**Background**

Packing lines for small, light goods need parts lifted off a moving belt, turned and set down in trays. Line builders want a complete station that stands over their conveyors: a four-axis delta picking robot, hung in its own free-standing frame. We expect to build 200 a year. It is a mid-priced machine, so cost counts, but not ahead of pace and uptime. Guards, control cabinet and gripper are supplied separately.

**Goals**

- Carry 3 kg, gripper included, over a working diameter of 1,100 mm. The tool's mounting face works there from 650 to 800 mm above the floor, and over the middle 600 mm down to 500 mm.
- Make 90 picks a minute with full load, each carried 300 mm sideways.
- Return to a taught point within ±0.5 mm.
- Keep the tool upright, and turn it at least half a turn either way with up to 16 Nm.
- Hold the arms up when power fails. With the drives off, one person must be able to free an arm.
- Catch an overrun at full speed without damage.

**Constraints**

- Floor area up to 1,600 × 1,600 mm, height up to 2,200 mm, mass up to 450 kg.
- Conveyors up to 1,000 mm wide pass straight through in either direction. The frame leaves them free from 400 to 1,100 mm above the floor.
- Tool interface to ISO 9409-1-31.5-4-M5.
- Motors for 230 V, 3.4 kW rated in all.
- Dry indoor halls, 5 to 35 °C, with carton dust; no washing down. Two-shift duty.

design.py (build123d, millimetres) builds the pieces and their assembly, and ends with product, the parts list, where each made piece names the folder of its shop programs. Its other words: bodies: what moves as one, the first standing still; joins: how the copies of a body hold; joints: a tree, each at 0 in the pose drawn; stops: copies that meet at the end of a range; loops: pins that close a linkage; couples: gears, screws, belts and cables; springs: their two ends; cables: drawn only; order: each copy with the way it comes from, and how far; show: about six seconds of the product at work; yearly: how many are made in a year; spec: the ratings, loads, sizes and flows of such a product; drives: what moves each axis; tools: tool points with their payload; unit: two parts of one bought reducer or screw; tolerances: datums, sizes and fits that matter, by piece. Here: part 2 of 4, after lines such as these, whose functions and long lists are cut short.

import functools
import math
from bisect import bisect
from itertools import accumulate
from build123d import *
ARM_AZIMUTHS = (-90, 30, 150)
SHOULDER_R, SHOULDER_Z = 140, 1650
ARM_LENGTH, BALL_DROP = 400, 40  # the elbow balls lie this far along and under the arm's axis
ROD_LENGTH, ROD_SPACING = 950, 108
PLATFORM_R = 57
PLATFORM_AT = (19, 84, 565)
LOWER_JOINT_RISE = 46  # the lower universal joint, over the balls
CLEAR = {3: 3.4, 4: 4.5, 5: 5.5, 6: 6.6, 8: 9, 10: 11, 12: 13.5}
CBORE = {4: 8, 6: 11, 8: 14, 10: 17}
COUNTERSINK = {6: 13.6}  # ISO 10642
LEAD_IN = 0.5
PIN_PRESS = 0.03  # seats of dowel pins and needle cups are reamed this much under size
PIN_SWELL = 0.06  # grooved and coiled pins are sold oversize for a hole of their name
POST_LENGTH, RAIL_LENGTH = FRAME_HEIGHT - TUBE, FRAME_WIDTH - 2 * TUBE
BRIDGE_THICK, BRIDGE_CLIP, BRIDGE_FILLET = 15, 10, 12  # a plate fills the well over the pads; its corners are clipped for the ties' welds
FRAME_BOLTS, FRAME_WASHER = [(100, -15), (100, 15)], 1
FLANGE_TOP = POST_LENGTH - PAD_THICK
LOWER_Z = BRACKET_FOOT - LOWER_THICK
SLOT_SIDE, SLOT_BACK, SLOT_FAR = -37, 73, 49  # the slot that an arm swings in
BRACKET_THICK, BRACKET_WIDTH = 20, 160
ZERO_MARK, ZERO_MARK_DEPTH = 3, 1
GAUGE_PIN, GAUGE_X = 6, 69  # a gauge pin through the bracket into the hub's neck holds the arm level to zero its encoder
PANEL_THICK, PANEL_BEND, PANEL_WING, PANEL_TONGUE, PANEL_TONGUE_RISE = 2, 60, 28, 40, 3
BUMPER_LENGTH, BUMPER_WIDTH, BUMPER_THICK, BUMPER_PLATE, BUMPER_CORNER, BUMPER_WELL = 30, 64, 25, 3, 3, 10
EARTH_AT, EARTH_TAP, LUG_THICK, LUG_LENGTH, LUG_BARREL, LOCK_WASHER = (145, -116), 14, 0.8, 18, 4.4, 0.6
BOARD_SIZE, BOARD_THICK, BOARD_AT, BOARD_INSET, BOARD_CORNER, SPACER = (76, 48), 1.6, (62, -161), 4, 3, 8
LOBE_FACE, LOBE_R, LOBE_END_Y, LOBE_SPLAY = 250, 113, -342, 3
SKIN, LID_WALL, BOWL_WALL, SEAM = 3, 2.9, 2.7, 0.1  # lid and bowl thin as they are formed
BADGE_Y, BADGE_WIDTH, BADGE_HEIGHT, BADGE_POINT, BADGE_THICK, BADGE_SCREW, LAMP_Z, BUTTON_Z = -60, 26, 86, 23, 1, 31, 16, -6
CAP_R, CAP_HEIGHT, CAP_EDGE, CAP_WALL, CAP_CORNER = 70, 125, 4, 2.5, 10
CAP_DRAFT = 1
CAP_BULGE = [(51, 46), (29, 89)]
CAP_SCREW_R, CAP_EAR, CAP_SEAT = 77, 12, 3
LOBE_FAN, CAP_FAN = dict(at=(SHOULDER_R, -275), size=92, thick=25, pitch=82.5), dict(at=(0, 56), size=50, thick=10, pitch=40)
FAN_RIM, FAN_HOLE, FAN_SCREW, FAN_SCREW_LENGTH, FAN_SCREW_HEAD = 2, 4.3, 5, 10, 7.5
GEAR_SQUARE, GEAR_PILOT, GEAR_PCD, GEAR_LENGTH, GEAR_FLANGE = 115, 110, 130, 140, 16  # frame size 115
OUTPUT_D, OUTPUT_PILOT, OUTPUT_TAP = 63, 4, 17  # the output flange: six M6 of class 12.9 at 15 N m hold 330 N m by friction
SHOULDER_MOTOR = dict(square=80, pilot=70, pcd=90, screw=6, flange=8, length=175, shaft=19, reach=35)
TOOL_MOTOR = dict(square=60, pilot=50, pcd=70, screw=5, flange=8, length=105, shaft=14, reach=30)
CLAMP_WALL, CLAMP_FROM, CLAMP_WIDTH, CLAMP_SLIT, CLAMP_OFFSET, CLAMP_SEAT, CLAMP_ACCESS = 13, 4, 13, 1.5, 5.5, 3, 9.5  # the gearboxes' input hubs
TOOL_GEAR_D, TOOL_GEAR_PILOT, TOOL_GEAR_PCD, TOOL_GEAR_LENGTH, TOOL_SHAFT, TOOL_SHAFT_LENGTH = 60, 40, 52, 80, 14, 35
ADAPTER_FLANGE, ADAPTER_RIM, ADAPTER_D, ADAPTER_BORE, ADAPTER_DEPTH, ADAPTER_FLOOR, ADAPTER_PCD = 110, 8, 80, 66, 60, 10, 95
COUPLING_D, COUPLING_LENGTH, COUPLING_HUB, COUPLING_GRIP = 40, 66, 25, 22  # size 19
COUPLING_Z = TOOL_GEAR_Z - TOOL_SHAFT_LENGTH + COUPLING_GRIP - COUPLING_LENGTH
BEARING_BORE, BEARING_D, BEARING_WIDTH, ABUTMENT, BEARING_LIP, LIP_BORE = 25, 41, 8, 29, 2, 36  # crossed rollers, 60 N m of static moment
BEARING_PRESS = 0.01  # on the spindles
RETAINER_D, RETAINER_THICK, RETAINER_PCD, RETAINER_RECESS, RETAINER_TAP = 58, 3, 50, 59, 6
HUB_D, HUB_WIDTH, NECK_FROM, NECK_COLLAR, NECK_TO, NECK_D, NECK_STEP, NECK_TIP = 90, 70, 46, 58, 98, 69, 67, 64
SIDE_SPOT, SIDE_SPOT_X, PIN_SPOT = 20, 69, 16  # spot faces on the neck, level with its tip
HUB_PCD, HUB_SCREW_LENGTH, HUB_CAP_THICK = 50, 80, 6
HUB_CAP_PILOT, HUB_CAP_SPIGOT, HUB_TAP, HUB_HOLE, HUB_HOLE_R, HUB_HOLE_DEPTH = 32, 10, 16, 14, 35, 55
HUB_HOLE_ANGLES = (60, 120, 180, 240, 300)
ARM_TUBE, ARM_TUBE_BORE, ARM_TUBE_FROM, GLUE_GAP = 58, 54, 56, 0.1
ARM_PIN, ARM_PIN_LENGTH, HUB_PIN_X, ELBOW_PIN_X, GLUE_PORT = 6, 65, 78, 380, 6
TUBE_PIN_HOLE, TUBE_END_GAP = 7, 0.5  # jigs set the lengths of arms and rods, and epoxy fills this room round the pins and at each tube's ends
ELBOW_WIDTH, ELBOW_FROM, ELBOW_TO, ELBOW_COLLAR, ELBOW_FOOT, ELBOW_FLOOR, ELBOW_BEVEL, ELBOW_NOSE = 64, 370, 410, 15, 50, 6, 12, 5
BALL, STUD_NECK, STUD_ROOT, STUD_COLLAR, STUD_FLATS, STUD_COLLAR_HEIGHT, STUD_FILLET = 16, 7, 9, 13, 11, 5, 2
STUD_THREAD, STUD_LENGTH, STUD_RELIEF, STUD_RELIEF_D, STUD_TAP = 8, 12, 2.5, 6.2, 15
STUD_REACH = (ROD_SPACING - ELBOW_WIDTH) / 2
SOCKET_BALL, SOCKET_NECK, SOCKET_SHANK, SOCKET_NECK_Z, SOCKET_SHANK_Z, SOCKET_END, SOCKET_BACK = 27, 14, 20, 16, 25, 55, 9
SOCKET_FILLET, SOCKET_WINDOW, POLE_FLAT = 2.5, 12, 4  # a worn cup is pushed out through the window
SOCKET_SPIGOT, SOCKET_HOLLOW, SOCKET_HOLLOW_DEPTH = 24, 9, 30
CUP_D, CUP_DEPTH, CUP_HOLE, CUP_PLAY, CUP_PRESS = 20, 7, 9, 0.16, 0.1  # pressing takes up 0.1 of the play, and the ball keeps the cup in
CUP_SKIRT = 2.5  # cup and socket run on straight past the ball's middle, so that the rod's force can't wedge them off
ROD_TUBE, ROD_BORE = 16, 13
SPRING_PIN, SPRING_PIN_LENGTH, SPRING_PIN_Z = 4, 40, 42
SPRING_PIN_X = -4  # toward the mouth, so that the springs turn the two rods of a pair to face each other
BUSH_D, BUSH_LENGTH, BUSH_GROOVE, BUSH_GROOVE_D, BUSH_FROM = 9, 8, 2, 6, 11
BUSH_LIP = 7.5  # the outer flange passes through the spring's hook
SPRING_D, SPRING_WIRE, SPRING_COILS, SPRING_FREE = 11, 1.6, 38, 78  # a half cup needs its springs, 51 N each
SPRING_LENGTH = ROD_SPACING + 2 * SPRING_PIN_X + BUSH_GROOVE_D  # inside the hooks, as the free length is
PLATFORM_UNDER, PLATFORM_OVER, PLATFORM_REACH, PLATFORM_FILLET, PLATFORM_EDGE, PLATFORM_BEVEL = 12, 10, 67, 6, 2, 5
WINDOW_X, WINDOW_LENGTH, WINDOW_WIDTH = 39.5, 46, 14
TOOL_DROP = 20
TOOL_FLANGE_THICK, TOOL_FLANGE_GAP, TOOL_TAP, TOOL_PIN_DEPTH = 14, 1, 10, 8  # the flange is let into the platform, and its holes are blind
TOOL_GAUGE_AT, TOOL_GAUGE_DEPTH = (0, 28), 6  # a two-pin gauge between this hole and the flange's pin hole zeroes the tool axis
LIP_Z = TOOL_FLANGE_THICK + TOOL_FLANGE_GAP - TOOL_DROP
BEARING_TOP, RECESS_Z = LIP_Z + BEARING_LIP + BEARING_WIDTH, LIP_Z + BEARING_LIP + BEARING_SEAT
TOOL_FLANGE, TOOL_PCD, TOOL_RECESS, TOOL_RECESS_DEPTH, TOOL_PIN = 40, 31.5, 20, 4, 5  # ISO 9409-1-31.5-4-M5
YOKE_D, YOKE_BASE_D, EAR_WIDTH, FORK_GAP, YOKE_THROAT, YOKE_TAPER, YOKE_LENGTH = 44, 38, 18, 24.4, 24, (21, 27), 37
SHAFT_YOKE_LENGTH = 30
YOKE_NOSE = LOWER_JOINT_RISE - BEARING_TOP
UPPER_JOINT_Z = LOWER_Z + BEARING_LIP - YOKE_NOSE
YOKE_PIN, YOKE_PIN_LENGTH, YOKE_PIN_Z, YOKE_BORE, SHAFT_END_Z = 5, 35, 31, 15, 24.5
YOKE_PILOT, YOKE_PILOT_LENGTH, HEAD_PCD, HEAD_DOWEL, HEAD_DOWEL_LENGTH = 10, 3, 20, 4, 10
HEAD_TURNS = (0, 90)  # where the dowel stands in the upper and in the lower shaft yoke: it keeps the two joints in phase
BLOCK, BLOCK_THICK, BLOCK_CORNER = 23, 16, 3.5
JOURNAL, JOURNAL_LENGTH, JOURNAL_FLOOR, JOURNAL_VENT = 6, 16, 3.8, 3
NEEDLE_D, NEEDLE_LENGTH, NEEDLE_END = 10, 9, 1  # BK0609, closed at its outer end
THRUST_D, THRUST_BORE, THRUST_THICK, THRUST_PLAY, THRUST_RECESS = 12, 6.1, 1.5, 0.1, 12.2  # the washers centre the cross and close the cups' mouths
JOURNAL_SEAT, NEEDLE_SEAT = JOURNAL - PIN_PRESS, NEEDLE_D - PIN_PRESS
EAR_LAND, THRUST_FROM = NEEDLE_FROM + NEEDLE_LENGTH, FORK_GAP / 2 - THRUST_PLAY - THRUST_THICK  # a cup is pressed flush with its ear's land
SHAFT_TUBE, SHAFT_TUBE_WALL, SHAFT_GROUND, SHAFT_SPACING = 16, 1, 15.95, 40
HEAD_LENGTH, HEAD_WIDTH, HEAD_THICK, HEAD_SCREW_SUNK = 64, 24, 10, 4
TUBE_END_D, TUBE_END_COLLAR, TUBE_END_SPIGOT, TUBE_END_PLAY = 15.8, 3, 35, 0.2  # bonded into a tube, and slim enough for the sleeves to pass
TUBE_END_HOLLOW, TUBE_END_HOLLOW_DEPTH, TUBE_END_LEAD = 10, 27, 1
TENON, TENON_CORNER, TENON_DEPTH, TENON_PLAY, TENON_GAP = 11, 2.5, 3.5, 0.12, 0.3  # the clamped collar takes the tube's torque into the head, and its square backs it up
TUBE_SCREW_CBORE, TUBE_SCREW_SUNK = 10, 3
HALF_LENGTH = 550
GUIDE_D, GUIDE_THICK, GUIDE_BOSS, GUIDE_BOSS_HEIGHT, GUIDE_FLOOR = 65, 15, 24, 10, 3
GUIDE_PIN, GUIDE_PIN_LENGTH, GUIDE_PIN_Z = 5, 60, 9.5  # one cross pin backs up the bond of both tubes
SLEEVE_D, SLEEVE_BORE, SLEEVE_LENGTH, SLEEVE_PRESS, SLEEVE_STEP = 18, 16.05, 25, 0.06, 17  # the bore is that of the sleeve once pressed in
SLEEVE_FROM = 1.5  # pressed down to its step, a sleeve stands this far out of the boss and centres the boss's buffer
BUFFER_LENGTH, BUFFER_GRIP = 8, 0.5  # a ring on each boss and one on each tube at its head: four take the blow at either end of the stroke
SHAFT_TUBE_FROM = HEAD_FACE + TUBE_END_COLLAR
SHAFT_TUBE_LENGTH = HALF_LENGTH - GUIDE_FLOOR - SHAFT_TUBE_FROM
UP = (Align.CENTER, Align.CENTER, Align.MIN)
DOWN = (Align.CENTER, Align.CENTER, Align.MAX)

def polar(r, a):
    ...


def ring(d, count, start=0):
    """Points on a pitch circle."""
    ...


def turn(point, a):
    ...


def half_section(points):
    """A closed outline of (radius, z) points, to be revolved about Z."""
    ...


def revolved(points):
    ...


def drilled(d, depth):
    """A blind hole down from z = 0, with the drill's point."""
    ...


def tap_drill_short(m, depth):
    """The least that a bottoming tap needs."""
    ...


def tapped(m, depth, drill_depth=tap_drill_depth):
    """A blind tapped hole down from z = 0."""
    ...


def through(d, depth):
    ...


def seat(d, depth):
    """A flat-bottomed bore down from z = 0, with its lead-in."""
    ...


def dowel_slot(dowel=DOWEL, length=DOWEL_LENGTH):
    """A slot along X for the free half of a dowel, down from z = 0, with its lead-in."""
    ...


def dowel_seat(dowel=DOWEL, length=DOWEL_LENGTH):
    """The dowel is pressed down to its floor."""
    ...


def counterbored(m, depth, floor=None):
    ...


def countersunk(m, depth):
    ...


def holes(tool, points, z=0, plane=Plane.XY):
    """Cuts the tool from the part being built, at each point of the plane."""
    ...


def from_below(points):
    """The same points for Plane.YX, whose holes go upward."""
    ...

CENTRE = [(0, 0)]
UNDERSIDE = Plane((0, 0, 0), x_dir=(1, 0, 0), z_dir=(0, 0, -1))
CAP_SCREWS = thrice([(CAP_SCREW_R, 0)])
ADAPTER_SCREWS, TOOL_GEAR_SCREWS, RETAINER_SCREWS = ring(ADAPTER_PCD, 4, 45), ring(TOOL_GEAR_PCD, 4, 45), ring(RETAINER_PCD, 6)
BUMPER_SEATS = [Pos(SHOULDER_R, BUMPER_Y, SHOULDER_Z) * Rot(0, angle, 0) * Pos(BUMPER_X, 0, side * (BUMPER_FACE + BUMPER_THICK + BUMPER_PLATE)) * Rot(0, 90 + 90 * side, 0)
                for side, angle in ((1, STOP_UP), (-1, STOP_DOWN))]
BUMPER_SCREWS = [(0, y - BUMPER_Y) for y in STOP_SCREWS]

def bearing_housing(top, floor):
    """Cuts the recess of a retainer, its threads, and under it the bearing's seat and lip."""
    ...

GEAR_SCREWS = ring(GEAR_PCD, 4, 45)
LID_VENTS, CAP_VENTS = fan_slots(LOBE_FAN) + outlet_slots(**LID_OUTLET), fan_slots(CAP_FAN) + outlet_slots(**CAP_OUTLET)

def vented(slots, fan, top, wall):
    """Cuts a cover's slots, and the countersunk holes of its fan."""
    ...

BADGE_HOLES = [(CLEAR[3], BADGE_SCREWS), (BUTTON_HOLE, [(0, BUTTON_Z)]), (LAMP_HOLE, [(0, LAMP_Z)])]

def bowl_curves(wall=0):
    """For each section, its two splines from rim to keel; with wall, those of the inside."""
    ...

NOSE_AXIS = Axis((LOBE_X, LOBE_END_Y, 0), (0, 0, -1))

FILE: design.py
def make_cover_nose():
    """The belly's round end: the bowl's last section, turned half round. z = 0 is its rim."""
    outside, inside = (bowl_curves(wall)[0][0] for wall in (0, BOWL_WALL))
    with BuildPart() as nose:
        revolve(Face(Wire([outside, Edge.make_line(outside @ 1, inside @ 1), inside, Edge.make_line(inside @ 0, outside @ 0)])), NOSE_AXIS, 180)
    return nose.part


def badge_outline():
    x, y = BADGE_WIDTH / 2, BADGE_HEIGHT / 2
    with BuildSketch() as outline:
        Polygon((0, -y - 2), (x, BADGE_POINT - y), (x, y - BADGE_POINT), (0, y + 2), (-x, y - BADGE_POINT), (-x, BADGE_POINT - y), align=None)
        fillet([v for v in outline.vertices() if abs(v.X) > 1], BADGE_WIDTH)
        fillet([v for v in outline.vertices() if abs(v.X) < 1], 2)
    return outline.sketch


def make_button_plate():
    with BuildPart() as plate:
        extrude(badge_outline(), amount=BADGE_THICK, dir=(0, 0, 1))
        for d, points in BADGE_HOLES:
            holes(through(d, BADGE_THICK), points, BADGE_THICK)
    return plate.part


def cap_body(inset=0):
    with BuildSketch() as plan:
        Circle(CAP_R)
        Polygon((0, 0), *CAP_BULGE, *((-x, y) for x, y in CAP_BULGE[::-1]), align=None)
        fillet([v for v in plan.vertices() if v.Y > 0], CAP_CORNER)
        offset(amount=-inset)
    with BuildPart() as body:
        extrude(plan.sketch, amount=CAP_HEIGHT - inset, taper=CAP_DRAFT)
        fillet(body.edges().group_by(Axis.Z)[-1], CAP_EDGE - inset)
    return body.part


def make_top_cap():
    """Covers the tool motor; its bulge takes the motor's plugs and its fan."""
    with BuildPart() as cap:
        add(cap_body())
        with BuildSketch():
            with PolarLocations(CAP_SCREW_R - CAP_EAR / 2, 3, ARM_AZIMUTHS[0]):
                RectangleRounded(2 * CAP_EAR, CAP_EAR, CAP_EAR / 3)
        extrude(amount=CAP_SEAT, taper=2 * CAP_DRAFT)
        add(cap_body(CAP_WALL), mode=Mode.SUBTRACT)
        holes(through(CLEAR[4], CAP_SEAT), CAP_SCREWS, CAP_SEAT)
        vented(CAP_VENTS, CAP_FAN, CAP_HEIGHT, CAP_WALL)
    return cap.part


# ================================================================ upper arm
HUB_SCREWS, HUB_DOWEL = ring(HUB_PCD, 6, 30), (HUB_PCD / 2, 0)
HUB_SLOT = (HUB_DOWEL[0] - 1, 0)  # it stays clear of the seat's wall
HUB_HOLES = [polar(HUB_HOLE_R, a) for a in HUB_HOLE_ANGLES]
ARM_BORE = ARM_TUBE + GLUE_GAP


def hub_outline():
    """The barrel, and its flanks that run out to the root of the neck."""
    touch = math.degrees(math.atan2(HUB_WIDTH / 2, NECK_FROM) + math.acos(HUB_D / 2 / math.hypot(NECK_FROM, HUB_WIDTH / 2)))
    with BuildSketch() as outline:
        with BuildLine():
            ThreePointArc(polar(HUB_D / 2, touch), (-HUB_D / 2, 0), polar(HUB_D / 2, -touch))
            Polyline(polar(HUB_D / 2, -touch), (NECK_FROM, -HUB_WIDTH / 2), (NECK_FROM, HUB_WIDTH / 2), polar(HUB_D / 2, touch))
        make_face()
    return outline.sketch


NECK_PROFILE = [(NECK_D / 2, NECK_FROM), (NECK_D / 2, NECK_COLLAR), (NECK_STEP / 2, NECK_COLLAR), (NECK_TIP / 2, NECK_TO)]
HUB_SEAT_Z, HUB_CAP_SEAT, GAUGE_DEPTH = OUTPUT_PILOT - HUB_WIDTH / 2, HUB_CAP_SPIGOT + LEAD_IN, 10


def make_arm_hub():
    """The shoulder axis is Z, the gearbox lies toward -Z, the arm points along +X, and +Y is down."""
    with BuildPart() as hub:
        extrude(hub_outline(), amount=HUB_WIDTH / 2, both=True)
        revolve(Plane.YZ * half_section([(0, NECK_FROM), *NECK_PROFILE, (0, NECK_TO)]), Axis.X)
        holes(seat(ARM_BORE, NECK_TO - ARM_TUBE_FROM), CENTRE, NECK_TO, Plane.YZ)
        holes(seat(OUTPUT_D, OUTPUT_PILOT), CENTRE, HUB_WIDTH / 2, UNDERSIDE)
        holes(dowel_slot(), [HUB_SLOT], -HUB_SEAT_Z, UNDERSIDE)
        holes(through(CLEAR[6], HUB_WIDTH), HUB_SCREWS, HUB_WIDTH / 2)
        holes(seat(HUB_CAP_PILOT, HUB_CAP_SEAT), CENTRE, HUB_WIDTH / 2)
        holes(tapped(6, HUB_TAP), CENTRE, HUB_WIDTH / 2 - HUB_CAP_SEAT)
        holes(drilled(HUB_HOLE, HUB_HOLE_DEPTH), HUB_HOLES, HUB_WIDTH / 2)  # lightening holes under the cap
        holes(through(SIDE_SPOT, (HUB_WIDTH - NECK_TIP) / 2), [(SIDE_SPOT_X, 0)], HUB_WIDTH / 2)
        holes(through(PIN_SPOT, (HUB_WIDTH - NECK_TIP) / 2), [(HUB_PIN_X, 0)], HUB_WIDTH / 2, Plane.XZ)
        holes(through(ARM_PIN - PIN_PRESS, HUB_D), [(HUB_PIN_X, 0)], HUB_D / 2, Plane.XZ)
        holes(through(GAUGE_PIN, GAUGE_DEPTH), [(GAUGE_X, 0)], HUB_WIDTH / 2, UNDERSIDE)  # plugged while the tube is bonded
        with Locations((0, HUB_D / 2, -HUB_WIDTH / 2)):  # the notch for the bracket's mark
            Box(ZERO_MARK, HUB_D / 2, ZERO_MARK_DEPTH, align=(Align.CENTER, Align.MAX, Align.MIN), mode=Mode.SUBTRACT)
    return hub.part


HUB_CAP_PROFILE = [(HUB_CAP_PILOT / 2 - 0.55, -HUB_CAP_SPIGOT), (HUB_CAP_PILOT / 2 - 0.05, LEAD_IN - HUB_CAP_SPIGOT), (HUB_CAP_PILOT / 2 - 0.05, 0),
                   (HUB_D / 2, 0), (HUB_D / 2, HUB_CAP_THICK - 1), (HUB_D / 2 - 1, HUB_CAP_THICK)]


def make_hub_cap():
    """Held by its middle screw; the heads of the six flange screws bear on the hub and stand flush in its holes."""
    with BuildPart() as cap:
        revolve(half_section([(0, -HUB_CAP_SPIGOT), *HUB_CAP_PROFILE, (0, HUB_CAP_THICK)]), Axis.Z)
        holes(countersunk(6, HUB_CAP_THICK + HUB_CAP_SPIGOT), CENTRE, HUB_CAP_THICK)
        holes(through(CBORE[6], HUB_CAP_THICK), HUB_SCREWS, HUB_CAP_THICK)
    return cap.part


def make_arm_tube():
    with BuildPart() as tube:
        with BuildSketch(Plane.YZ.offset(ARM_TUBE_FROM)):
            Circle(ARM_TUBE / 2)
            Circle(ARM_TUBE_BORE / 2, mode=Mode.SUBTRACT)
        extrude(amount=ELBOW_TO - ELBOW_FLOOR - TUBE_END_GAP - ARM_TUBE_FROM)
        holes(through(TUBE_PIN_HOLE, HUB_D), [(HUB_PIN_X, 0)], HUB_D / 2)
        holes(through(TUBE_PIN_HOLE, HUB_D), [(ELBOW_PIN_X, 0)], HUB_D / 2, Plane.XZ)
    return tube.part


ELBOW_LENGTH, ELBOW_BALL_Z, ELBOW_PIN_Z = ELBOW_TO - ELBOW_FROM, ELBOW_FROM - ARM_LENGTH, ELBOW_FROM - ELBOW_PIN_X


def elbow_outline():
    with BuildSketch() as outline:
        Circle(ELBOW_WIDTH / 2)
        Rectangle(ELBOW_WIDTH, ELBOW_FOOT, align=(Align.CENTER, Align.MAX))
    return outline.sketch


def make_elbow_head():
    """The tube's axis is Z, and the tube comes from +Z; z = 0 is the face at the tube's mouth, and +Y is up."""
    with BuildPart() as head:
        extrude(Pos(0, 0, -ELBOW_COLLAR) * elbow_outline(), amount=ELBOW_COLLAR - ELBOW_LENGTH)
        foot = head.edges().filter_by(Axis.X).group_by(Axis.Y)[0].sort_by(Axis.Z)
        chamfer(foot[-1], ELBOW_BEVEL)
        chamfer(head.edges().filter_by(Axis.X).sort_by(Axis.Z)[0], ELBOW_NOSE)
        Cylinder(ELBOW_WIDTH / 2, ELBOW_COLLAR, align=DOWN)
        holes(seat(ARM_BORE, ELBOW_LENGTH - ELBOW_FLOOR), CENTRE)
        for side in (-1, 1):
            face = Plane((side * ELBOW_WIDTH / 2, -BALL_DROP, ELBOW_BALL_Z), z_dir=(side, 0, 0))
            holes(tapped(STUD_THREAD, STUD_TAP), CENTRE, 0, face)
        holes(through(ARM_PIN - PIN_PRESS, ELBOW_WIDTH + 2), [(0, ELBOW_PIN_Z)], ELBOW_WIDTH / 2 + 1, Plane.YZ)
        holes(through(GLUE_PORT, ELBOW_WIDTH / 2), [(ELBOW_PIN_Z, 0)], ELBOW_WIDTH / 2 + 1, Plane.ZX)  # the epoxy is injected here
    return head.part


# ================================================================ forearms
def necked_ball(r, neck, blend, centre, way, flat):
    """Adds the lines from a neck of that radius through a blend and round a ball to a flat at its pole; way is the neck's side along the axis."""
    rise = math.sqrt((r + blend) ** 2 - (neck + blend) ** 2)
    start = Vector(neck, centre + way * rise)
    touch = Vector(0, centre) + Vector(neck + blend, way * rise) * (r / (r + blend))
    TangentArc(start, touch, tangent=(0, -way))
    pole = Vector(0, centre - way * math.sqrt(r * r - flat * flat))
    ThreePointArc(touch, (r, centre), (flat, pole.Y))
    Line((flat, pole.Y), pole)
    return start, pole


def stud_section(ball=BALL):
    with BuildSketch() as section:
        with BuildLine():
            neck, pole = necked_ball(ball / 2, STUD_NECK / 2, STUD_FILLET, STUD_REACH, -1, POLE_FLAT / 2)
            Polyline(pole, (0, -STUD_LENGTH), (STUD_THREAD / 2 - 1, -STUD_LENGTH), (STUD_THREAD / 2, 1 - STUD_LENGTH), (STUD_THREAD / 2, 0), (STUD_COLLAR / 2, 0),
                     (STUD_COLLAR / 2, STUD_COLLAR_HEIGHT - 1), (STUD_ROOT / 2, STUD_COLLAR_HEIGHT + 1), (STUD_NECK / 2, neck.Y - 1), neck)
        make_face()
        with Locations((STUD_RELIEF_D / 2, 0)):
            SlotOverall(STUD_COLLAR, STUD_RELIEF, align=(Align.MIN, Align.MAX), mode=Mode.SUBTRACT)
    return section.sketch


def make_ball_stud():
    """z = 0 is its shoulder. It is screwed home with thread lock."""
    with BuildPart() as stud:
        revolve(Plane.XZ * stud_section(), Axis.Z)
        with Locations((STUD_FLATS, 0, 0), (-STUD_FLATS, 0, 0)):
            Box(STUD_FLATS, STUD_COLLAR, STUD_COLLAR_HEIGHT + 1, align=UP, mode=Mode.SUBTRACT)
    return stud.part


SPIGOT_D, SPIGOT_END = ROD_BORE - GLUE_GAP, SOCKET_END + SOCKET_SPIGOT


def socket_section():
    with BuildSketch() as section:
        with BuildLine():
            neck, pole = necked_ball(SOCKET_BALL / 2, SOCKET_NECK / 2, SOCKET_FILLET, 0, 1, POLE_FLAT / 2)
            Polyline(pole, (0, SPIGOT_END), (SPIGOT_D / 2 - LEAD_IN, SPIGOT_END), (SPIGOT_D / 2, SPIGOT_END - LEAD_IN), (SPIGOT_D / 2, SOCKET_END),
                     (SOCKET_SHANK / 2 - 1, SOCKET_END), (SOCKET_SHANK / 2, SOCKET_END - 1), (SOCKET_SHANK / 2, SOCKET_SHANK_Z), (SOCKET_NECK / 2, SOCKET_NECK_Z), neck)
        make_face()
    return section.sketch


SOCKET_MOUTH = 14.5  # the head is cut back as far as this


def make_rod_socket():
    """The ball's middle is the origin, the rod runs along +Z, and the mouth faces -X. Its anodising parts it from the carbon.

    Both sockets of a rod are bonded on the two balls of a jig, which sets their mouths in one plane and the length within 0.1.
    """
    with BuildPart() as socket:
        revolve(Plane.XZ * socket_section(), Axis.Z)
        for x, side in ((-CUP_SKIRT, Align.MAX), (SOCKET_BACK, Align.MIN)):
            with Locations((x, 0, SOCKET_MOUTH)):
                Box(SOCKET_BALL, 2 * SOCKET_BALL, 2 * SOCKET_BALL, align=(side, Align.CENTER, Align.MAX), mode=Mode.SUBTRACT)
        holes(seat(CUP_D, CUP_DEPTH + CUP_SKIRT), CENTRE, CUP_SKIRT, Plane.ZY)
        holes(through(SOCKET_WINDOW, SOCKET_BALL), CENTRE, 0, Plane.ZY)
        holes(drilled(SOCKET_HOLLOW, SOCKET_HOLLOW_DEPTH), CENTRE, SPIGOT_END)
        holes(through(SPRING_PIN, SOCKET_BALL), [(SPRING_PIN_X, SPRING_PIN_Z)], SOCKET_BALL / 2, Plane.XZ)
    return socket.part


def make_ball_cup():
    """The ball's middle is the origin; the cup lies toward +Z."""
    r, ball = (CUP_D + CUP_PRESS) / 2, (BALL + CUP_PLAY) / 2
    with BuildPart() as cup:
        revolve(half_section([(CUP_HOLE / 2, 0), (ball, 0), (ball, LEAD_IN - CUP_SKIRT), (ball + LEAD_IN, -CUP_SKIRT), (r, -CUP_SKIRT), (r, CUP_DEPTH - LEAD_IN),
                              (r - LEAD_IN, CUP_DEPTH), (CUP_HOLE / 2, CUP_DEPTH)]), Axis.Z)
        Sphere(ball, arc_size1=0, align=None, mode=Mode.SUBTRACT)
    return cup.part


def plain_tube(outside, bore, length):
    with BuildPart() as tube:
        with BuildSketch():
            Circle(outside / 2)
            Circle(bore / 2, mode=Mode.SUBTRACT)
        extrude(amount=length)
    return tube.part


def make_rod_tube():
    return plain_tube(ROD_TUBE, ROD_BORE, ROD_LENGTH - 2 * (SOCKET_END + TUBE_END_GAP))


BUSH_BORE = SPRING_PIN


def make_spring_bush():
    """The spring's hook lies in its groove."""
    a, b = (BUSH_LENGTH - BUSH_GROOVE) / 2, (BUSH_LENGTH + BUSH_GROOVE) / 2
    with BuildPart() as bush:
        revolve(half_section([(BUSH_BORE / 2, 0), (BUSH_D / 2, 0), (BUSH_D / 2, a), (BUSH_GROOVE_D / 2, a), (BUSH_GROOVE_D / 2, b), (BUSH_LIP / 2, b),
                              (BUSH_LIP / 2, BUSH_LENGTH - LEAD_IN), (BUSH_LIP / 2 - LEAD_IN, BUSH_LENGTH), (BUSH_BORE / 2, BUSH_LENGTH)]), Axis.Z)
    return bush.part


def make_rod_spring():
    return plain_tube(SPRING_D, SPRING_D - 2 * SPRING_WIRE, SPRING_LENGTH)


# ================================================================ platform and spindles
def platform_outline():
    with BuildSketch() as outline:
        with PolarLocations(0, 3, ARM_AZIMUTHS[0]):
            Rectangle(PLATFORM_REACH, ELBOW_WIDTH, align=(Align.MIN, Align.CENTER))
        fillet([v for v in outline.vertices() if math.hypot(v.X, v.Y) < PLATFORM_R], PLATFORM_FILLET)
        fillet([v for v in outline.vertices() if math.hypot(v.X, v.Y) > PLATFORM_R], PLATFORM_EDGE)
    return outline.sketch


def platform_windows():
    with BuildSketch() as windows:
        with PolarLocations(WINDOW_X, 3, ARM_AZIMUTHS[0]):
            SlotOverall(WINDOW_LENGTH, WINDOW_WIDTH, rotation=90)
    return windows.sketch


def make_platform():
    """z = 0 is the plane of the six balls."""
    with BuildPart() as platform:
        extrude(Pos(0, 0, -PLATFORM_UNDER) * platform_outline(), amount=PLATFORM_UNDER + PLATFORM_OVER)
        for a in ARM_AZIMUTHS:  # the bevels let the rods lean 40 degrees
            with BuildSketch(Plane.XZ.rotated((0, 0, a))):
                with Locations((PLATFORM_REACH, PLATFORM_OVER), (PLATFORM_REACH, -PLATFORM_UNDER)):
                    RegularPolygon(PLATFORM_BEVEL, 4)
            extrude(amount=ELBOW_WIDTH, both=True, mode=Mode.SUBTRACT)
        extrude(platform_windows(), amount=PLATFORM_UNDER, both=True, mode=Mode.SUBTRACT)
        bearing_housing(PLATFORM_OVER, RECESS_Z)
        holes(through(TOOL_FLANGE + 2 * TOOL_FLANGE_GAP, PLATFORM_UNDER + LIP_Z), CENTRE, LIP_Z)
        holes(seat(TOOL_PIN, TOOL_GAUGE_DEPTH), from_below([TOOL_GAUGE_AT]), PLATFORM_UNDER, Plane.YX)
        for a in ARM_AZIMUTHS:
            for side in (-1, 1):
                face = Plane((*turn((PLATFORM_R, side * ELBOW_WIDTH / 2), a), 0), z_dir=(*turn((0, side), a), 0))
                holes(tapped(STUD_THREAD, STUD_TAP), CENTRE, 0, face)
    return platform.part


def make_bearing_retainer():
    with BuildPart() as retainer:
        with BuildSketch():
            Circle(RETAINER_D / 2)
            Circle(LIP_BORE / 2, mode=Mode.SUBTRACT)
            with Locations(*RETAINER_SCREWS):
                Circle(CLEAR[3] / 2, mode=Mode.SUBTRACT)
        extrude(amount=RETAINER_THICK)
    return retainer.part


# Both spindles are measured from the middle of their joint, as the yoke is: its end, the yoke's seat, the bearing's seat, the shoulder.
SPINDLE_STEP, SPINDLE_SHOULDER, SPINDLE_SEAT = YOKE_NOSE + LEAD_IN, YOKE_NOSE + BEARING_WIDTH, (BEARING_BORE + BEARING_PRESS) / 2
SPINDLE_NOSE = [(YOKE_BORE / 2 - 0.51, SHAFT_END_Z), (YOKE_BORE / 2 - 0.01, SHAFT_END_Z + LEAD_IN), (YOKE_BORE / 2 - 0.01, SPINDLE_STEP), (SPINDLE_SEAT - LEAD_IN, SPINDLE_STEP),
                (SPINDLE_SEAT, SPINDLE_STEP + LEAD_IN), (SPINDLE_SEAT, SPINDLE_SHOULDER), (ABUTMENT / 2, SPINDLE_SHOULDER)]
TOOL_FACE = LOWER_JOINT_RISE + TOOL_DROP
SPINDLE_PROFILE = [*SPINDLE_NOSE, (ABUTMENT / 2, TOOL_FACE - TOOL_FLANGE_THICK), (TOOL_FLANGE / 2, TOOL_FACE - TOOL_FLANGE_THICK),
                   (TOOL_FLANGE / 2, TOOL_FACE - LEAD_IN), (TOOL_FLANGE / 2 - LEAD_IN, TOOL_FACE)]
TOOL_SCREWS, TOOL_PIN_AT = ring(TOOL_PCD, 4, 45), (TOOL_PCD / 2, 0)
DRIVE_SHAFT_END = COUPLING_Z + COUPLING_GRIP - UPPER_JOINT_Z
DRIVE_SHAFT_PROFILE = [*SPINDLE_NOSE, (ABUTMENT / 2, DRIVE_SHAFT_END - 35), (TOOL_SHAFT / 2, DRIVE_SHAFT_END - 25),
                       (TOOL_SHAFT / 2, DRIVE_SHAFT_END - LEAD_IN), (TOOL_SHAFT / 2 - LEAD_IN, DRIVE_SHAFT_END)]


def cross_pin_hole():
    holes(through(YOKE_PIN, YOKE_D + 2), [(0, YOKE_PIN_Z)], YOKE_D / 2 + 1, Plane.YZ)


def make_tool_flange():
    """The spindle with its flange to ISO 9409-1-31.5-4-M5."""
    with BuildPart() as spindle:
        revolve(half_section([(0, SHAFT_END_Z), *SPINDLE_PROFILE, (0, TOOL_FACE)]), Axis.Z)
        holes(seat(TOOL_RECESS, TOOL_RECESS_DEPTH), CENTRE, TOOL_FACE)
        holes(tapped(5, TOOL_TAP, tap_drill_short), TOOL_SCREWS, TOOL_FACE)
        holes(seat(TOOL_PIN, TOOL_PIN_DEPTH), [TOOL_PIN_AT], TOOL_FACE)
        cross_pin_hole()
    return spindle.part


def make_drive_shaft():
    with BuildPart() as shaft:
        revolve(half_section([(0, SHAFT_END_Z), *DRIVE_SHAFT_PROFILE, (0, DRIVE_SHAFT_END)]), Axis.Z)
        cross_pin_hole()
    return shaft.part


ADAPTER_OUTSIDE = [(ADAPTER_D / 2 - 1.52, -ADAPTER_DEPTH), (ADAPTER_D / 2 - 0.02, 1.5 - ADAPTER_DEPTH), (ADAPTER_D / 2 - 0.02, 0), (ADAPTER_FLANGE / 2, 0),
                   (ADAPTER_FLANGE / 2, ADAPTER_RIM - 1), (ADAPTER_FLANGE / 2 - 1, ADAPTER_RIM)]
ADAPTER_INSIDE = [(ADAPTER_BORE / 2 + 1, ADAPTER_RIM), (ADAPTER_BORE / 2, ADAPTER_RIM - 1), (ADAPTER_BORE / 2, ADAPTER_FLOOR - ADAPTER_DEPTH),
                  (TOOL_GEAR_PILOT / 2 + LEAD_IN, ADAPTER_FLOOR - ADAPTER_DEPTH), (TOOL_GEAR_PILOT / 2, ADAPTER_FLOOR - ADAPTER_DEPTH - LEAD_IN), (TOOL_GEAR_PILOT / 2, -ADAPTER_DEPTH)]


def make_tool_adapter():
    """A cup that hangs in the base plate and carries the tool gearbox; z = 0 is its seat."""
    with BuildPart() as adapter:
        revolve(half_section(ADAPTER_OUTSIDE + ADAPTER_INSIDE), Axis.Z)
        holes(through(CLEAR[5], ADAPTER_RIM), ADAPTER_SCREWS, ADAPTER_RIM)
        holes(through(CLEAR[5], ADAPTER_FLOOR), TOOL_GEAR_SCREWS, ADAPTER_FLOOR - ADAPTER_DEPTH)
    return adapter.part


# ================================================================ central shaft
YOKE_BODY = [(YOKE_D / 2, -EAR_WIDTH / 2), (YOKE_D / 2, YOKE_TAPER[0]), (YOKE_BASE_D / 2, YOKE_TAPER[1])]
DRIVE_YOKE_END = [(YOKE_BASE_D / 2, YOKE_LENGTH - 1), (YOKE_BASE_D / 2 - 1, YOKE_LENGTH), (ABUTMENT / 2, YOKE_LENGTH), (ABUTMENT / 2, YOKE_NOSE)]
SHAFT_YOKE_END = [(YOKE_BASE_D / 2, SHAFT_YOKE_LENGTH - 1), (YOKE_BASE_D / 2 - 1, SHAFT_YOKE_LENGTH), (YOKE_PILOT / 2 - 0.02, SHAFT_YOKE_LENGTH),
                  (YOKE_PILOT / 2 - 0.02, SHAFT_YOKE_LENGTH + YOKE_PILOT_LENGTH - LEAD_IN), (YOKE_PILOT / 2 - 0.52, SHAFT_YOKE_LENGTH + YOKE_PILOT_LENGTH)]
HEAD_SCREWS = ring(HEAD_PCD, 4, 45)
OWN_TUBES, OTHER_TUBES = ring(SHAFT_SPACING, 2), ring(SHAFT_SPACING, 2, 90)


def fork(end):
    """A yoke's body: the ears' pins lie on X, the base toward +Z."""
    with BuildPart() as yoke:
        revolve(half_section([(0, -EAR_WIDTH / 2), *YOKE_BODY, *end, (0, end[-1][1])]), Axis.Z)
        with BuildSketch(Plane.YZ):
            with Locations((0, YOKE_THROAT)):
                Rectangle(2 * YOKE_D, YOKE_D, align=(Align.CENTER, Align.MAX))
            SlotCenterPoint((0, YOKE_THROAT), (0, 0), EAR_WIDTH, mode=Mode.SUBTRACT)
        extrude(amount=YOKE_D, both=True, mode=Mode.SUBTRACT)
        with Locations((0, 0, YOKE_THROAT)):
            Box(FORK_GAP, YOKE_D, YOKE_D, align=DOWN, mode=Mode.SUBTRACT)
        Box(2 * EAR_LAND, 2 * YOKE_D, 3 * YOKE_D, mode=Mode.INTERSECT)
        for plane in (Plane.YZ, Plane.ZY):
            holes(seat(NEEDLE_SEAT, EAR_LAND - FORK_GAP / 2), CENTRE, EAR_LAND, plane)
    return yoke.part


def make_drive_yoke():
    """Pinned on a spindle; its nose closes up the bearing's inner ring."""
    with BuildPart() as yoke:
        add(fork(DRIVE_YOKE_END))
        holes(seat(YOKE_BORE, YOKE_NOSE - YOKE_THROAT), CENTRE, YOKE_NOSE)
        cross_pin_hole()
    return yoke.part

def shaft_yoke(head_turn):
    with BuildPart() as yoke:
        add(fork(SHAFT_YOKE_END))
        holes(through(4, SHAFT_YOKE_LENGTH - YOKE_THROAT), HEAD_SCREWS, SHAFT_YOKE_LENGTH)
        holes(dowel_seat(HEAD_DOWEL, HEAD_DOWEL_LENGTH), [polar(HEAD_PCD / 2, head_turn)], SHAFT_YOKE_LENGTH)
    return yoke.part


def make_shaft_yoke():
    return shaft_yoke(HEAD_TURNS[0])


def make_lower_shaft_yoke():
    return shaft_yoke(HEAD_TURNS[1])


def block_outline():
    with BuildSketch() as outline:
        Rectangle(BLOCK, BLOCK)
        chamfer(outline.vertices(), BLOCK_CORNER)
    return outline.sketch


def make_centre_block():
    with BuildPart() as block:
        extrude(block_outline(), amount=BLOCK_THICK / 2, both=True)
        for plane in (Plane.YZ, Plane.ZY, Plane.XZ, Plane.ZX):
            holes(through(THRUST_RECESS, BLOCK / 2 - THRUST_FROM), CENTRE, BLOCK / 2, plane)
            holes(seat(JOURNAL_SEAT, THRUST_FROM - JOURNAL_FLOOR), CENTRE, THRUST_FROM, plane)
        for plane in (Plane.YZ, Plane.XZ):
            holes(through(JOURNAL_VENT, BLOCK), CENTRE, BLOCK / 2, plane)
    return block.part


def make_thrust_washer():
    return plain_tube(THRUST_D, THRUST_BORE, THRUST_THICK)


def tenon_outline(play=0):
    with BuildSketch() as outline:
        RectangleRounded(TENON - play, TENON - play, TENON_CORNER + play)
    return outline.sketch


def head_outline():
    with BuildSketch() as outline:
        SlotOverall(HEAD_LENGTH, HEAD_WIDTH)
    return outline.sketch


def make_shaft_head():
    """z = 0 lies on the yoke, which keeps the two tubes' screws from backing out. With both heads off the halves part, and sleeves and buffers are changed."""
    with BuildPart() as head:
        extrude(head_outline(), amount=HEAD_THICK)
        for x, y in OWN_TUBES:
            extrude(Pos(x, y, HEAD_THICK) * tenon_outline(), amount=-TENON_DEPTH, mode=Mode.SUBTRACT)
        holes(through(CLEAR[5], HEAD_THICK), OWN_TUBES, HEAD_THICK)
        holes(through(TUBE_SCREW_CBORE, TUBE_SCREW_SUNK), OWN_TUBES, TUBE_SCREW_SUNK)
        holes(dowel_slot(HEAD_DOWEL, HEAD_DOWEL_LENGTH), [(HEAD_PCD / 2, 0)], 0, UNDERSIDE)
        holes(seat(YOKE_PILOT, HEAD_THICK), CENTRE, 0, Plane.YX)
        holes(counterbored(4, HEAD_THICK, HEAD_SCREW_SUNK), HEAD_SCREWS, HEAD_THICK)
    return head.part


TUBE_END_R, TUBE_END_TOP, TENON_LENGTH = (SHAFT_TUBE - TUBE_END_PLAY) / 2 - SHAFT_TUBE_WALL, TUBE_END_COLLAR + TUBE_END_SPIGOT, TENON_DEPTH - TENON_GAP
TUBE_END_FLOOR = TUBE_END_TOP - TUBE_END_HOLLOW_DEPTH
TUBE_END_PROFILE = [(TUBE_END_R - TUBE_END_LEAD, TUBE_END_TOP), (TUBE_END_R, TUBE_END_TOP - TUBE_END_LEAD), (TUBE_END_R, TUBE_END_COLLAR), (TUBE_END_D / 2, TUBE_END_COLLAR)]


def make_tube_end():
    """z = 0 bears on the head. The tool's torque bends a tube most at its head, and the long spigot takes that moment.

    Spigot and bore are blasted, degreased and bonded with toughened epoxy, in a jig that centres the collar and sets the square to the tube's pin hole.
    """
    with BuildPart() as end:
        revolve(half_section([(0, TUBE_END_TOP), *TUBE_END_PROFILE, (TUBE_END_D / 2, 0), (0, 0)]), Axis.Z)
        extrude(tenon_outline(TENON_PLAY), amount=-TENON_LENGTH)
        chamfer(end.edges().group_by(Axis.Z)[0], TENON_GAP)
        holes(drilled(TUBE_END_HOLLOW, TUBE_END_HOLLOW_DEPTH), CENTRE, TUBE_END_TOP)
        holes(through(5, TUBE_END_FLOOR + TENON_LENGTH), CENTRE, TUBE_END_FLOOR)
    return end.part


TUBE_PIN_Z = HALF_LENGTH - SHAFT_TUBE_FROM - GUIDE_PIN_Z


def make_shaft_tube():
    with BuildPart() as tube:
        add(plain_tube(SHAFT_GROUND, SHAFT_TUBE - 2 * SHAFT_TUBE_WALL, SHAFT_TUBE_LENGTH))
        holes(through(GUIDE_PIN, 2 * SHAFT_TUBE), [(0, TUBE_PIN_Z)], SHAFT_TUBE, Plane.YZ)
    return tube.part


GUIDE_TOP = GUIDE_THICK + GUIDE_BOSS_HEIGHT


def boss_outlines():
    """Round toward the middle; their flat flanks run out through the rim."""
    with BuildSketch() as bosses:
        for x, y in OTHER_TUBES:
            SlotCenterPoint((x * GUIDE_D / SHAFT_SPACING, y * GUIDE_D / SHAFT_SPACING), (x, y), GUIDE_BOSS)
    return bosses.sketch


def make_guide_block():
    """Bonded and pinned on the ends of its own two tubes (on X); the other half's tubes (on Y) slide in its bosses. z = 0 is its far face."""
    with BuildPart() as block:
        Cylinder(GUIDE_D / 2, GUIDE_TOP, align=UP)
        with BuildSketch(Plane.XY.offset(GUIDE_THICK)):
            Circle(GUIDE_D)
            add(boss_outlines(), mode=Mode.SUBTRACT)
        extrude(amount=GUIDE_BOSS_HEIGHT, mode=Mode.SUBTRACT)
        holes(seat(SLEEVE_D, GUIDE_TOP - SLEEVE_FROM), OTHER_TUBES, GUIDE_TOP)
        holes(through(SLEEVE_STEP, GUIDE_TOP), OTHER_TUBES, GUIDE_TOP)
        holes(seat(SHAFT_TUBE + GLUE_GAP, GUIDE_THICK - GUIDE_FLOOR), OWN_TUBES, GUIDE_THICK)
        holes(through(GUIDE_PIN, GUIDE_D + 2), [(0, GUIDE_PIN_Z)], GUIDE_D / 2 + 1, Plane.YZ)
    return block.part


# ================================================================ bought parts
def hex_socket(flats, depth, z):
    with BuildSketch(Plane.XY.offset(z)) as socket:
        RegularPolygon(flats / 2, 6, major_radius=False)
    extrude(socket.sketch, amount=-depth, mode=Mode.SUBTRACT)


def shank(m, length):
    tip = min(0.12 * m, 0.6)
    return [(0, -length), (m / 2 - tip, -length), (m / 2, tip - length)]


def make_cap_screw(m, length):
    """ISO 4762."""
    head, key = {4: (7, 3), 5: (8.5, 4), 6: (10, 5), 8: (13, 6), 10: (16, 8), 12: (18, 10)}[m]
    with BuildPart() as screw:
        revolve(half_section([*shank(m, length), (m / 2, 0), (head / 2, 0), (head / 2, 0.9 * m), (head / 2 - 0.09 * m, m), (0, m)]), Axis.Z)
        hex_socket(key, 0.55 * m, m)
    return screw.part


def make_button_screw(m, length):
    """ISO 7380."""
    head, key = {3: (5.7, 2), 4: (7.6, 2.5), 5: (9.5, 3)}[m]
    with BuildPart() as screw:
        with BuildSketch(Plane.XZ):
            with BuildLine():
                Polyline((0.38 * m, 0.55 * m), (0, 0.55 * m), *shank(m, length), (m / 2, 0), (head / 2, 0), (head / 2, 0.08 * m))
                RadiusArc((0.38 * m, 0.55 * m), (head / 2, 0.08 * m), 0.9 * m)
            make_face()
        revolve(axis=Axis.Z)
        hex_socket(key, 0.33 * m, 0.55 * m)
    return screw.part


def make_flanged_screw(m, length):
    """ISO 7380-2: its flange spares the plastic under it."""
    with BuildPart() as screw:
        add(make_button_screw(m, length))
        Cylinder({4: 9.4, 5: 11.8}[m] / 2, m / 5, align=UP)
    return screw.part


def sunk(m):
    """How far a countersunk head lies under the face."""
    return COUNTERSINK[m] / 2 - 1.12 * m


def make_countersunk_screw(m, length):
    """ISO 10642."""
    with BuildPart() as screw:
        revolve(half_section([*shank(m, length), (m / 2, -0.62 * m), (1.12 * m, 0), (0, 0)]), Axis.Z)
        hex_socket(m - 2, 0.44 * m, 0)
    return screw.part


def make_nut(m, flats, height):
    with BuildPart() as nut:
        with BuildSketch():
            RegularPolygon(flats / 2, 6, major_radius=False)
            Circle(m / 2, mode=Mode.SUBTRACT)
        extrude(amount=height)
    return nut.part


def make_lock_nut():
    """ISO 10511 M3."""
    with BuildPart() as nut:
        add(make_nut(3, 5.5, 2.4))
        revolve(half_section([(1.5, 2.4), (2.6, 2.4), (2.2, 4), (1.5, 4)]), Axis.Z)
    return nut.part


def make_pin(d, length):
    with BuildPart() as pin:
        Cylinder(d / 2, length, align=UP)
        chamfer(pin.edges().filter_by(GeomType.CIRCLE), d / 10)
    return pin.part


def make_coiled_pin(d, length):
    """ISO 8750."""
    with BuildPart() as pin:
        add(make_pin(d + PIN_SWELL, length))
        holes(through(0.6 * d, length), CENTRE, length)
    return pin.part


def make_inner_ring():
    return plain_tube(31.5, BEARING_BORE, BEARING_WIDTH)


def make_outer_ring():
    with BuildPart() as race:
        add(plain_tube(BEARING_D, 32, BEARING_WIDTH))
        chamfer(race.edges().filter_by(GeomType.CIRCLE).group_by(SortBy.RADIUS)[-1], 0.3)
    return race.part


def make_needle_cup():
    with BuildPart() as cup:
        Cylinder(NEEDLE_D / 2, NEEDLE_LENGTH, align=UP)
        Cylinder(JOURNAL / 2 + 0.02, NEEDLE_LENGTH - NEEDLE_END, align=UP, mode=Mode.SUBTRACT)
    return cup.part


def make_guide_sleeve():
    """Sold oversize for an H7 seat, in which its bore closes to E10."""
    return plain_tube(SLEEVE_D + SLEEVE_PRESS, SLEEVE_BORE, SLEEVE_LENGTH)


def make_shaft_buffer():
    return plain_tube(GUIDE_BOSS, SHAFT_GROUND - BUFFER_GRIP, BUFFER_LENGTH)


def make_boss_buffer():
    return plain_tube(GUIDE_BOSS, SLEEVE_D - BUFFER_GRIP, BUFFER_LENGTH)


def make_spacer():
    return plain_tube(6, 3.2, SPACER)


def make_earth_lug():
    """A crimped ring terminal; the wire comes from -X."""
    with BuildPart() as lug:
        with BuildSketch():
            Circle(5)
            Rectangle(LUG_LENGTH - 2, 3, align=(Align.MAX, Align.CENTER))
            Circle(2.65, mode=Mode.SUBTRACT)
        extrude(amount=LUG_THICK)
        with BuildSketch(Plane.YZ.offset(-LUG_LENGTH)):
            with Locations((0, LUG_BARREL / 2 + 0.1)):
                Circle(LUG_BARREL / 2)
        extrude(amount=LUG_LENGTH / 2)
    return lug.part


def make_lock_washer():
    return plain_tube(10, 5.3, LOCK_WASHER)


def make_frame_washer():
    """Its teeth lock the bolt, and earth the frame through the paint."""
    return plain_tube(20.5, 13, FRAME_WASHER)


def bumper_layer(thick, hole):
    with BuildPart() as layer:
        with BuildSketch():
            RectangleRounded(BUMPER_LENGTH, BUMPER_WIDTH, BUMPER_CORNER)
        extrude(amount=thick)
        holes(through(hole, thick), BUMPER_SCREWS, thick)
    return layer.part


def make_bumper():
    return bumper_layer(BUMPER_THICK, BUMPER_WELL)


def make_bumper_plate():
    return bumper_layer(BUMPER_PLATE, CLEAR[5])


def make_fan(fan):  # its blades are not drawn
    """z = 0 is its intake face; it blows toward -Z."""
    size, thick = fan["size"], fan["thick"]
    with BuildPart() as frame:
        with BuildSketch():
            RectangleRounded(size, size, (size - fan["pitch"]) / 2)
            Circle(size / 2 - FAN_RIM, mode=Mode.SUBTRACT)
            with GridLocations(fan["pitch"], fan["pitch"], 2, 2):
                Circle(FAN_HOLE / 2, mode=Mode.SUBTRACT)
        extrude(amount=-thick)
        with Locations((0, 0, -thick)):
            Cylinder(size / 5, thick - FAN_RIM, align=UP)
            with PolarLocations(0, 2, 45, 180):
                Box(size, FAN_RIM, FAN_RIM, align=UP)
    return frame.part


def make_fan_screw():
    with BuildPart() as screw:
        revolve(half_section([*shank(FAN_SCREW, FAN_SCREW_LENGTH), (FAN_SCREW / 2, (FAN_SCREW - FAN_SCREW_HEAD) / 2), (FAN_SCREW_HEAD / 2, 0), (0, 0)]), Axis.Z)
        hex_socket(3, 2, 0)
    return screw.part


def make_button():
    with BuildPart() as button:
        revolve(half_section([(0, -14), (4.75, -14), (4.75, -4), (3.5, -4), (3.5, 3), (2, 3), (2, 8), (0, 8)]), Axis.Z)
        with Locations((-2.2, 0, -14), (2.2, 0, -14)):
            Box(1.6, 0.6, 5.1, align=DOWN)
    return button.part


def make_lamp():
    with BuildPart() as lamp:
        revolve(half_section([(0, 0), (2.9, 0), (2.9, 1), (2.5, 1), (2.5, 6.1), (0, 6.1)]), Axis.Z)
        with Locations((0, 0, 6.1)):
            Sphere(2.5)
        with Locations((-1.25, 0, 0), (1.25, 0, 0)):
            Box(0.5, 0.5, 4, align=DOWN)
    return lamp.part


SOCKET_THREAD = 10


def make_receptacle(thread, collar):
    """A round panel receptacle; z = 0 is its shoulder. It is screwed in empty, and the leads, drawn up through it, are clipped into its insert."""
    with BuildPart() as socket:
        revolve(half_section([(0, -SOCKET_THREAD), (thread / 2, -SOCKET_THREAD), (thread / 2, 0), (collar / 2 - 1, 0), (collar / 2 - 1, 3), (collar / 2, 4), (collar / 2, 10),
                              (collar / 2 - 1, 11), (collar / 2 - 3, 11), (collar / 2 - 3, 2), (0, 2)]), Axis.Z)
        with PolarLocations(collar / 4 - 1, 8):
            Cylinder(0.8, 9, align=UP)
        with Locations((collar / 2 - 3, 0, 0)):  # its key
            Box(2, 2, 10, align=UP)
    return socket.part


def servo(square, pilot, pcd, screw, flange, length, shaft, reach, plugs):
    """A servo's case: the shaft points along +Z from the flange's face, and the plugs stand on the +Y side."""
    with BuildPart() as motor:
        with BuildSketch():
            RectangleRounded(square, square, square / 12)
        extrude(amount=-flange)
        with BuildSketch(Plane.XY.offset(-flange)):
            Rectangle(square, square)
            with Locations(*ring(pcd + square / 8, 4, 45)):
                Circle(screw + square / 16 + 0.5, mode=Mode.SUBTRACT)
        extrude(amount=flange - 0.8 * length)
        with BuildSketch(Plane.XY.offset(-0.8 * length)) as cap:  # the encoder's cap
            Rectangle(square - 2, square - 2)
            chamfer(cap.vertices(), square * 0.3)
        extrude(amount=-0.2 * length)
        Cylinder(pilot / 2, 3, align=UP)
        holes(through(shaft + 0.4, 0.7 * length), CENTRE, 3)
        holes(through(CLEAR[screw], flange), ring(pcd, 4, 45))
        for x, z, size in plugs:
            with Locations((x, square / 2 - 2, z)):
                Box(size, size, 1.5 * size, align=(Align.CENTER, Align.MIN, Align.CENTER))
    return motor.part


SHOULDER_PLUGS = [(0, -45, 20), (-22, -112, 12), (20, -157, 16)]  # power, brake, encoder
TOOL_PLUGS = [(-13, -40, 18), (11, -88, 14)]  # power, encoder


def make_shoulder_motor():
    return servo(**SHOULDER_MOTOR, plugs=SHOULDER_PLUGS)


def make_tool_motor():
    return servo(**TOOL_MOTOR, plugs=TOOL_PLUGS)


def make_motor_shaft(motor):
    with BuildPart() as shaft:
        with Locations((0, 0, motor["reach"])):
            Cylinder(motor["shaft"] / 2, motor["reach"] + 0.7 * motor["length"] - 3.2, align=DOWN)
        chamfer(shaft.edges().sort_by(Axis.Z)[-1], LEAD_IN)
    return shaft.part


def gear_room(length, motor, carrier, neck, nose):
    """The room in a gearbox for its carrier and its input, about Z."""
    sun, ring_top = motor["shaft"] / 2 + 4.2, CLAMP_FROM + CLAMP_WIDTH + 1 - length
    room = revolved([(0, nose), (neck / 2 + 0.2, nose), (neck / 2 + 0.2, -9.8), (carrier / 2 + 0.2, -9.8), (carrier / 2 + 0.2, -0.4 * length - 0.2), (sun, -0.4 * length - 0.2),
                     (sun, ring_top), (motor["pilot"] / 2, ring_top), (motor["pilot"] / 2, -length), (0, -length)])
    return room + clamp_seat(length, motor).location * Pos(0, 0, GEAR_SQUARE) * through(CLAMP_ACCESS, GEAR_SQUARE)


def clamp_seat(length, motor):
    """Where the head of the input hub's clamp screw bears."""
    return Plane((motor["shaft"] / 2 + CLAMP_OFFSET, CLAMP_SEAT, CLAMP_FROM + CLAMP_WIDTH / 2 - length), x_dir=(1, 0, 0), z_dir=(0, 1, 0))


def make_shoulder_gearbox():  # its teeth, bearings and seals are not drawn
    """Two planetary stages, frame size 115; z = 0 is the mounting face, and the output points along +Z."""
    with BuildPart() as gear:
        with BuildSketch():
            RectangleRounded(GEAR_SQUARE, GEAR_SQUARE, 12)
        extrude(amount=-GEAR_FLANGE)
        revolve(half_section([(0, 16), (GEAR_PILOT / 2 - 1, 16), (GEAR_PILOT / 2, 15), (GEAR_PILOT / 2, -GEAR_FLANGE), (GEAR_SQUARE / 2 - 1, -GEAR_FLANGE - 2),
                              (GEAR_SQUARE / 2 - 1, -95), (44, -102), (44, -GEAR_LENGTH), (0, -GEAR_LENGTH)]), Axis.Z)
        with BuildSketch(Plane.XY.offset(-GEAR_LENGTH)):
            RectangleRounded(90, 90, 8)
        extrude(amount=30)
        add(gear_room(GEAR_LENGTH, SHOULDER_MOTOR, 90, OUTPUT_D, 16), mode=Mode.SUBTRACT)
        holes(through(8, GEAR_FLANGE), GEAR_SCREWS)
        holes(through(6, 16), ring(SHOULDER_MOTOR["pcd"], 4, 45), GEAR_LENGTH, Plane.YX)
    return gear.part


OUTPUT_FACE = BRACKET_THICK - SLOT_SIDE + HUB_SEAT_Z


def make_shoulder_output():
    """The planet carrier with its output flange."""
    r = OUTPUT_D / 2 - 0.01
    with BuildPart() as output:
        revolve(half_section([(0, -0.4 * GEAR_LENGTH), (45, -0.4 * GEAR_LENGTH), (45, -10), (r, -10), (r, OUTPUT_FACE - LEAD_IN), (r - LEAD_IN, OUTPUT_FACE), (0, OUTPUT_FACE)]), Axis.Z)
        holes(through(6, OUTPUT_TAP), HUB_SCREWS, OUTPUT_FACE)
        holes(dowel_seat(), [HUB_DOWEL], OUTPUT_FACE)
    return output.part


def make_gear_input(length, motor):
    """The sun shaft, with the hub that clamps the motor's shaft."""
    bore, start, floor = motor["shaft"] / 2, CLAMP_FROM - length, motor["reach"] + 2 - length
    with BuildPart() as sun:
        revolve(half_section([(0, -0.4 * length - 0.4), (bore + 4, -0.4 * length - 0.4), (bore + 4, start + CLAMP_WIDTH), (bore + CLAMP_WALL, start + CLAMP_WIDTH),
                              (bore + CLAMP_WALL, start), (bore, start), (bore, floor), (0, floor)]), Axis.Z)
        with Locations((0, 0, start)):
            Box(bore + CLAMP_WALL, CLAMP_SLIT, floor - start - 2, align=(Align.MIN, Align.CENTER, Align.MIN), mode=Mode.SUBTRACT)
        for d, top, depth in ((9, 2 * CLAMP_WALL, 2 * CLAMP_WALL), (CLEAR[5], 0, CLAMP_SEAT), (5, 0, 2 * CLAMP_WALL)):
            holes(through(d, depth), CENTRE, top, clamp_seat(length, motor))
    return sun.part


def clamp_thread(length, motor):
    return [thread(5, *(xyz(clamp_seat(length, motor).from_local_coords((0, 0, -z))) for z in (CLAMP_SEAT + CLAMP_SLIT / 2, 18)))]


def make_tool_gearbox():
    with BuildPart() as gear:
        revolve(half_section([(0, 3), (TOOL_GEAR_PILOT / 2, 3), (TOOL_GEAR_PILOT / 2, 0), (TOOL_GEAR_D / 2, 0), (TOOL_GEAR_D / 2, -TOOL_GEAR_LENGTH), (0, -TOOL_GEAR_LENGTH)]), Axis.Z)
        with BuildSketch(Plane.XY.offset(-TOOL_GEAR_LENGTH)):
            RectangleRounded(TOOL_GEAR_D + 1, TOOL_GEAR_D + 1, 5)
        extrude(amount=18)
        add(gear_room(TOOL_GEAR_LENGTH, TOOL_MOTOR, 40, 17, 3), mode=Mode.SUBTRACT)
        holes(through(5, 12), TOOL_GEAR_SCREWS)
        holes(through(5, 14), ring(TOOL_MOTOR["pcd"], 4, 45), TOOL_GEAR_LENGTH, Plane.YX)
    return gear.part


def make_tool_output():
    with BuildPart() as output:
        revolve(half_section([(0, -0.4 * TOOL_GEAR_LENGTH), (20, -0.4 * TOOL_GEAR_LENGTH), (20, -10), (8.5, -10), (8.5, 5), (TOOL_SHAFT / 2, 5),
                              (TOOL_SHAFT / 2, TOOL_SHAFT_LENGTH - LEAD_IN), (TOOL_SHAFT / 2 - LEAD_IN, TOOL_SHAFT_LENGTH), (0, TOOL_SHAFT_LENGTH)]), Axis.Z)
    return output.part


def make_coupling():  # its jaws and clamp screws are not drawn
    """A backlash-free jaw coupling with two slit clamp hubs."""
    r, a, b = COUPLING_D / 2, COUPLING_HUB, COUPLING_LENGTH - COUPLING_HUB
    with BuildPart() as coupling:
        revolve(half_section([(TOOL_SHAFT / 2, 0), (r, 0), (r, a), (r - 1, a), (r - 1, b), (r, b), (r, COUPLING_LENGTH), (TOOL_SHAFT / 2, COUPLING_LENGTH)]), Axis.Z)
        for z in (0, b + 2):
            with Locations((0, 0, z)):
                Box(r, 1.2, a - 2, align=(Align.MIN, Align.CENTER, Align.MIN), mode=Mode.SUBTRACT)
    return coupling.part


def frame_at(origin, x_dir, z_dir):
    return Plane(origin, x_dir=x_dir, z_dir=z_dir).location


def arm_angle(azimuth, platform=PLATFORM_AT):
    """Degrees under level at which an arm holds the platform in that place."""
    x, y = turn(platform, -azimuth)
    out, down = x + PLATFORM_R - SHOULDER_R, SHOULDER_Z - platform[2]
    crank, far = math.hypot(ARM_LENGTH, BALL_DROP), math.hypot(out, down)
    return math.degrees(math.atan2(down, out) - math.acos((crank**2 + far**2 + y**2 - ROD_LENGTH**2) / (2 * crank * far)) - math.atan2(BALL_DROP, ARM_LENGTH))


def at(place, x=0, y=0, z=0):
    return (place * Pos(x, y, z)).position


def way(place, x=0, y=0, z=0):
    return at(place, x, y, z) - place.position


def each(places, *local):
    return [p * q for p in places for q in local]


def spots(points, z=0, flip=False):
    return [Pos(x, y, z) * Rot(180 * flip, 0, 0) for x, y in points]


ALONG_Y, AGAINST_Y, ALONG_X = frame_at((0, 0, 0), (1, 0, 0), (0, 1, 0)), frame_at((0, 0, 0), (1, 0, 0), (0, -1, 0)), Plane.YZ.location
SIDES = [Rot(0, 0, 90 * k) for k in range(4)]
LOBES = [Rot(0, 0, a) for a in ARM_AZIMUTHS]
ARM_ANGLES = [arm_angle(a) for a in ARM_AZIMUTHS]
ARMS = [lobe * Pos(SHOULDER_R, 0, SHOULDER_Z) * Rot(0, angle, 0) for lobe, angle in zip(LOBES, ARM_ANGLES)]
ON_SHOULDER = frame_at((0, 0, 0), (-1, 0, 0), (0, 1, 0))  # Z along the shoulder axis toward the arm, Y up
GEAR_Y = SLOT_SIDE - BRACKET_THICK
BRACKETS = each(LOBES, Pos(SHOULDER_R, SLOT_SIDE, SHOULDER_Z) * ON_SHOULDER)
GEARS = each(BRACKETS, Pos(0, 0, -BRACKET_THICK) * Rot(0, 0, 180))  # the hole for the motor's clamp screw faces down
MOTORS = each(GEARS, Pos(0, 0, -GEAR_LENGTH) * Rot(0, 0, 90))
OUTPUTS = each(ARMS, Pos(0, GEAR_Y, 0) * ALONG_Y)
HUBS = each(ARMS, ALONG_Y)
BADGES = each(LOBES, Pos(LOBE_FACE, BADGE_Y, SHOULDER_Z) * ALONG_X)
STOPS = each(LOBES, Pos(SLOT_BACK + PANEL_THICK, 0, LOWER_Z))
BUMPERS = each(LOBES, *BUMPER_SEATS)
BRIDGE_TOP, CAP_TOP = POST_LENGTH + BRIDGE_THICK, FLANGE_TOP + CAP_HEIGHT
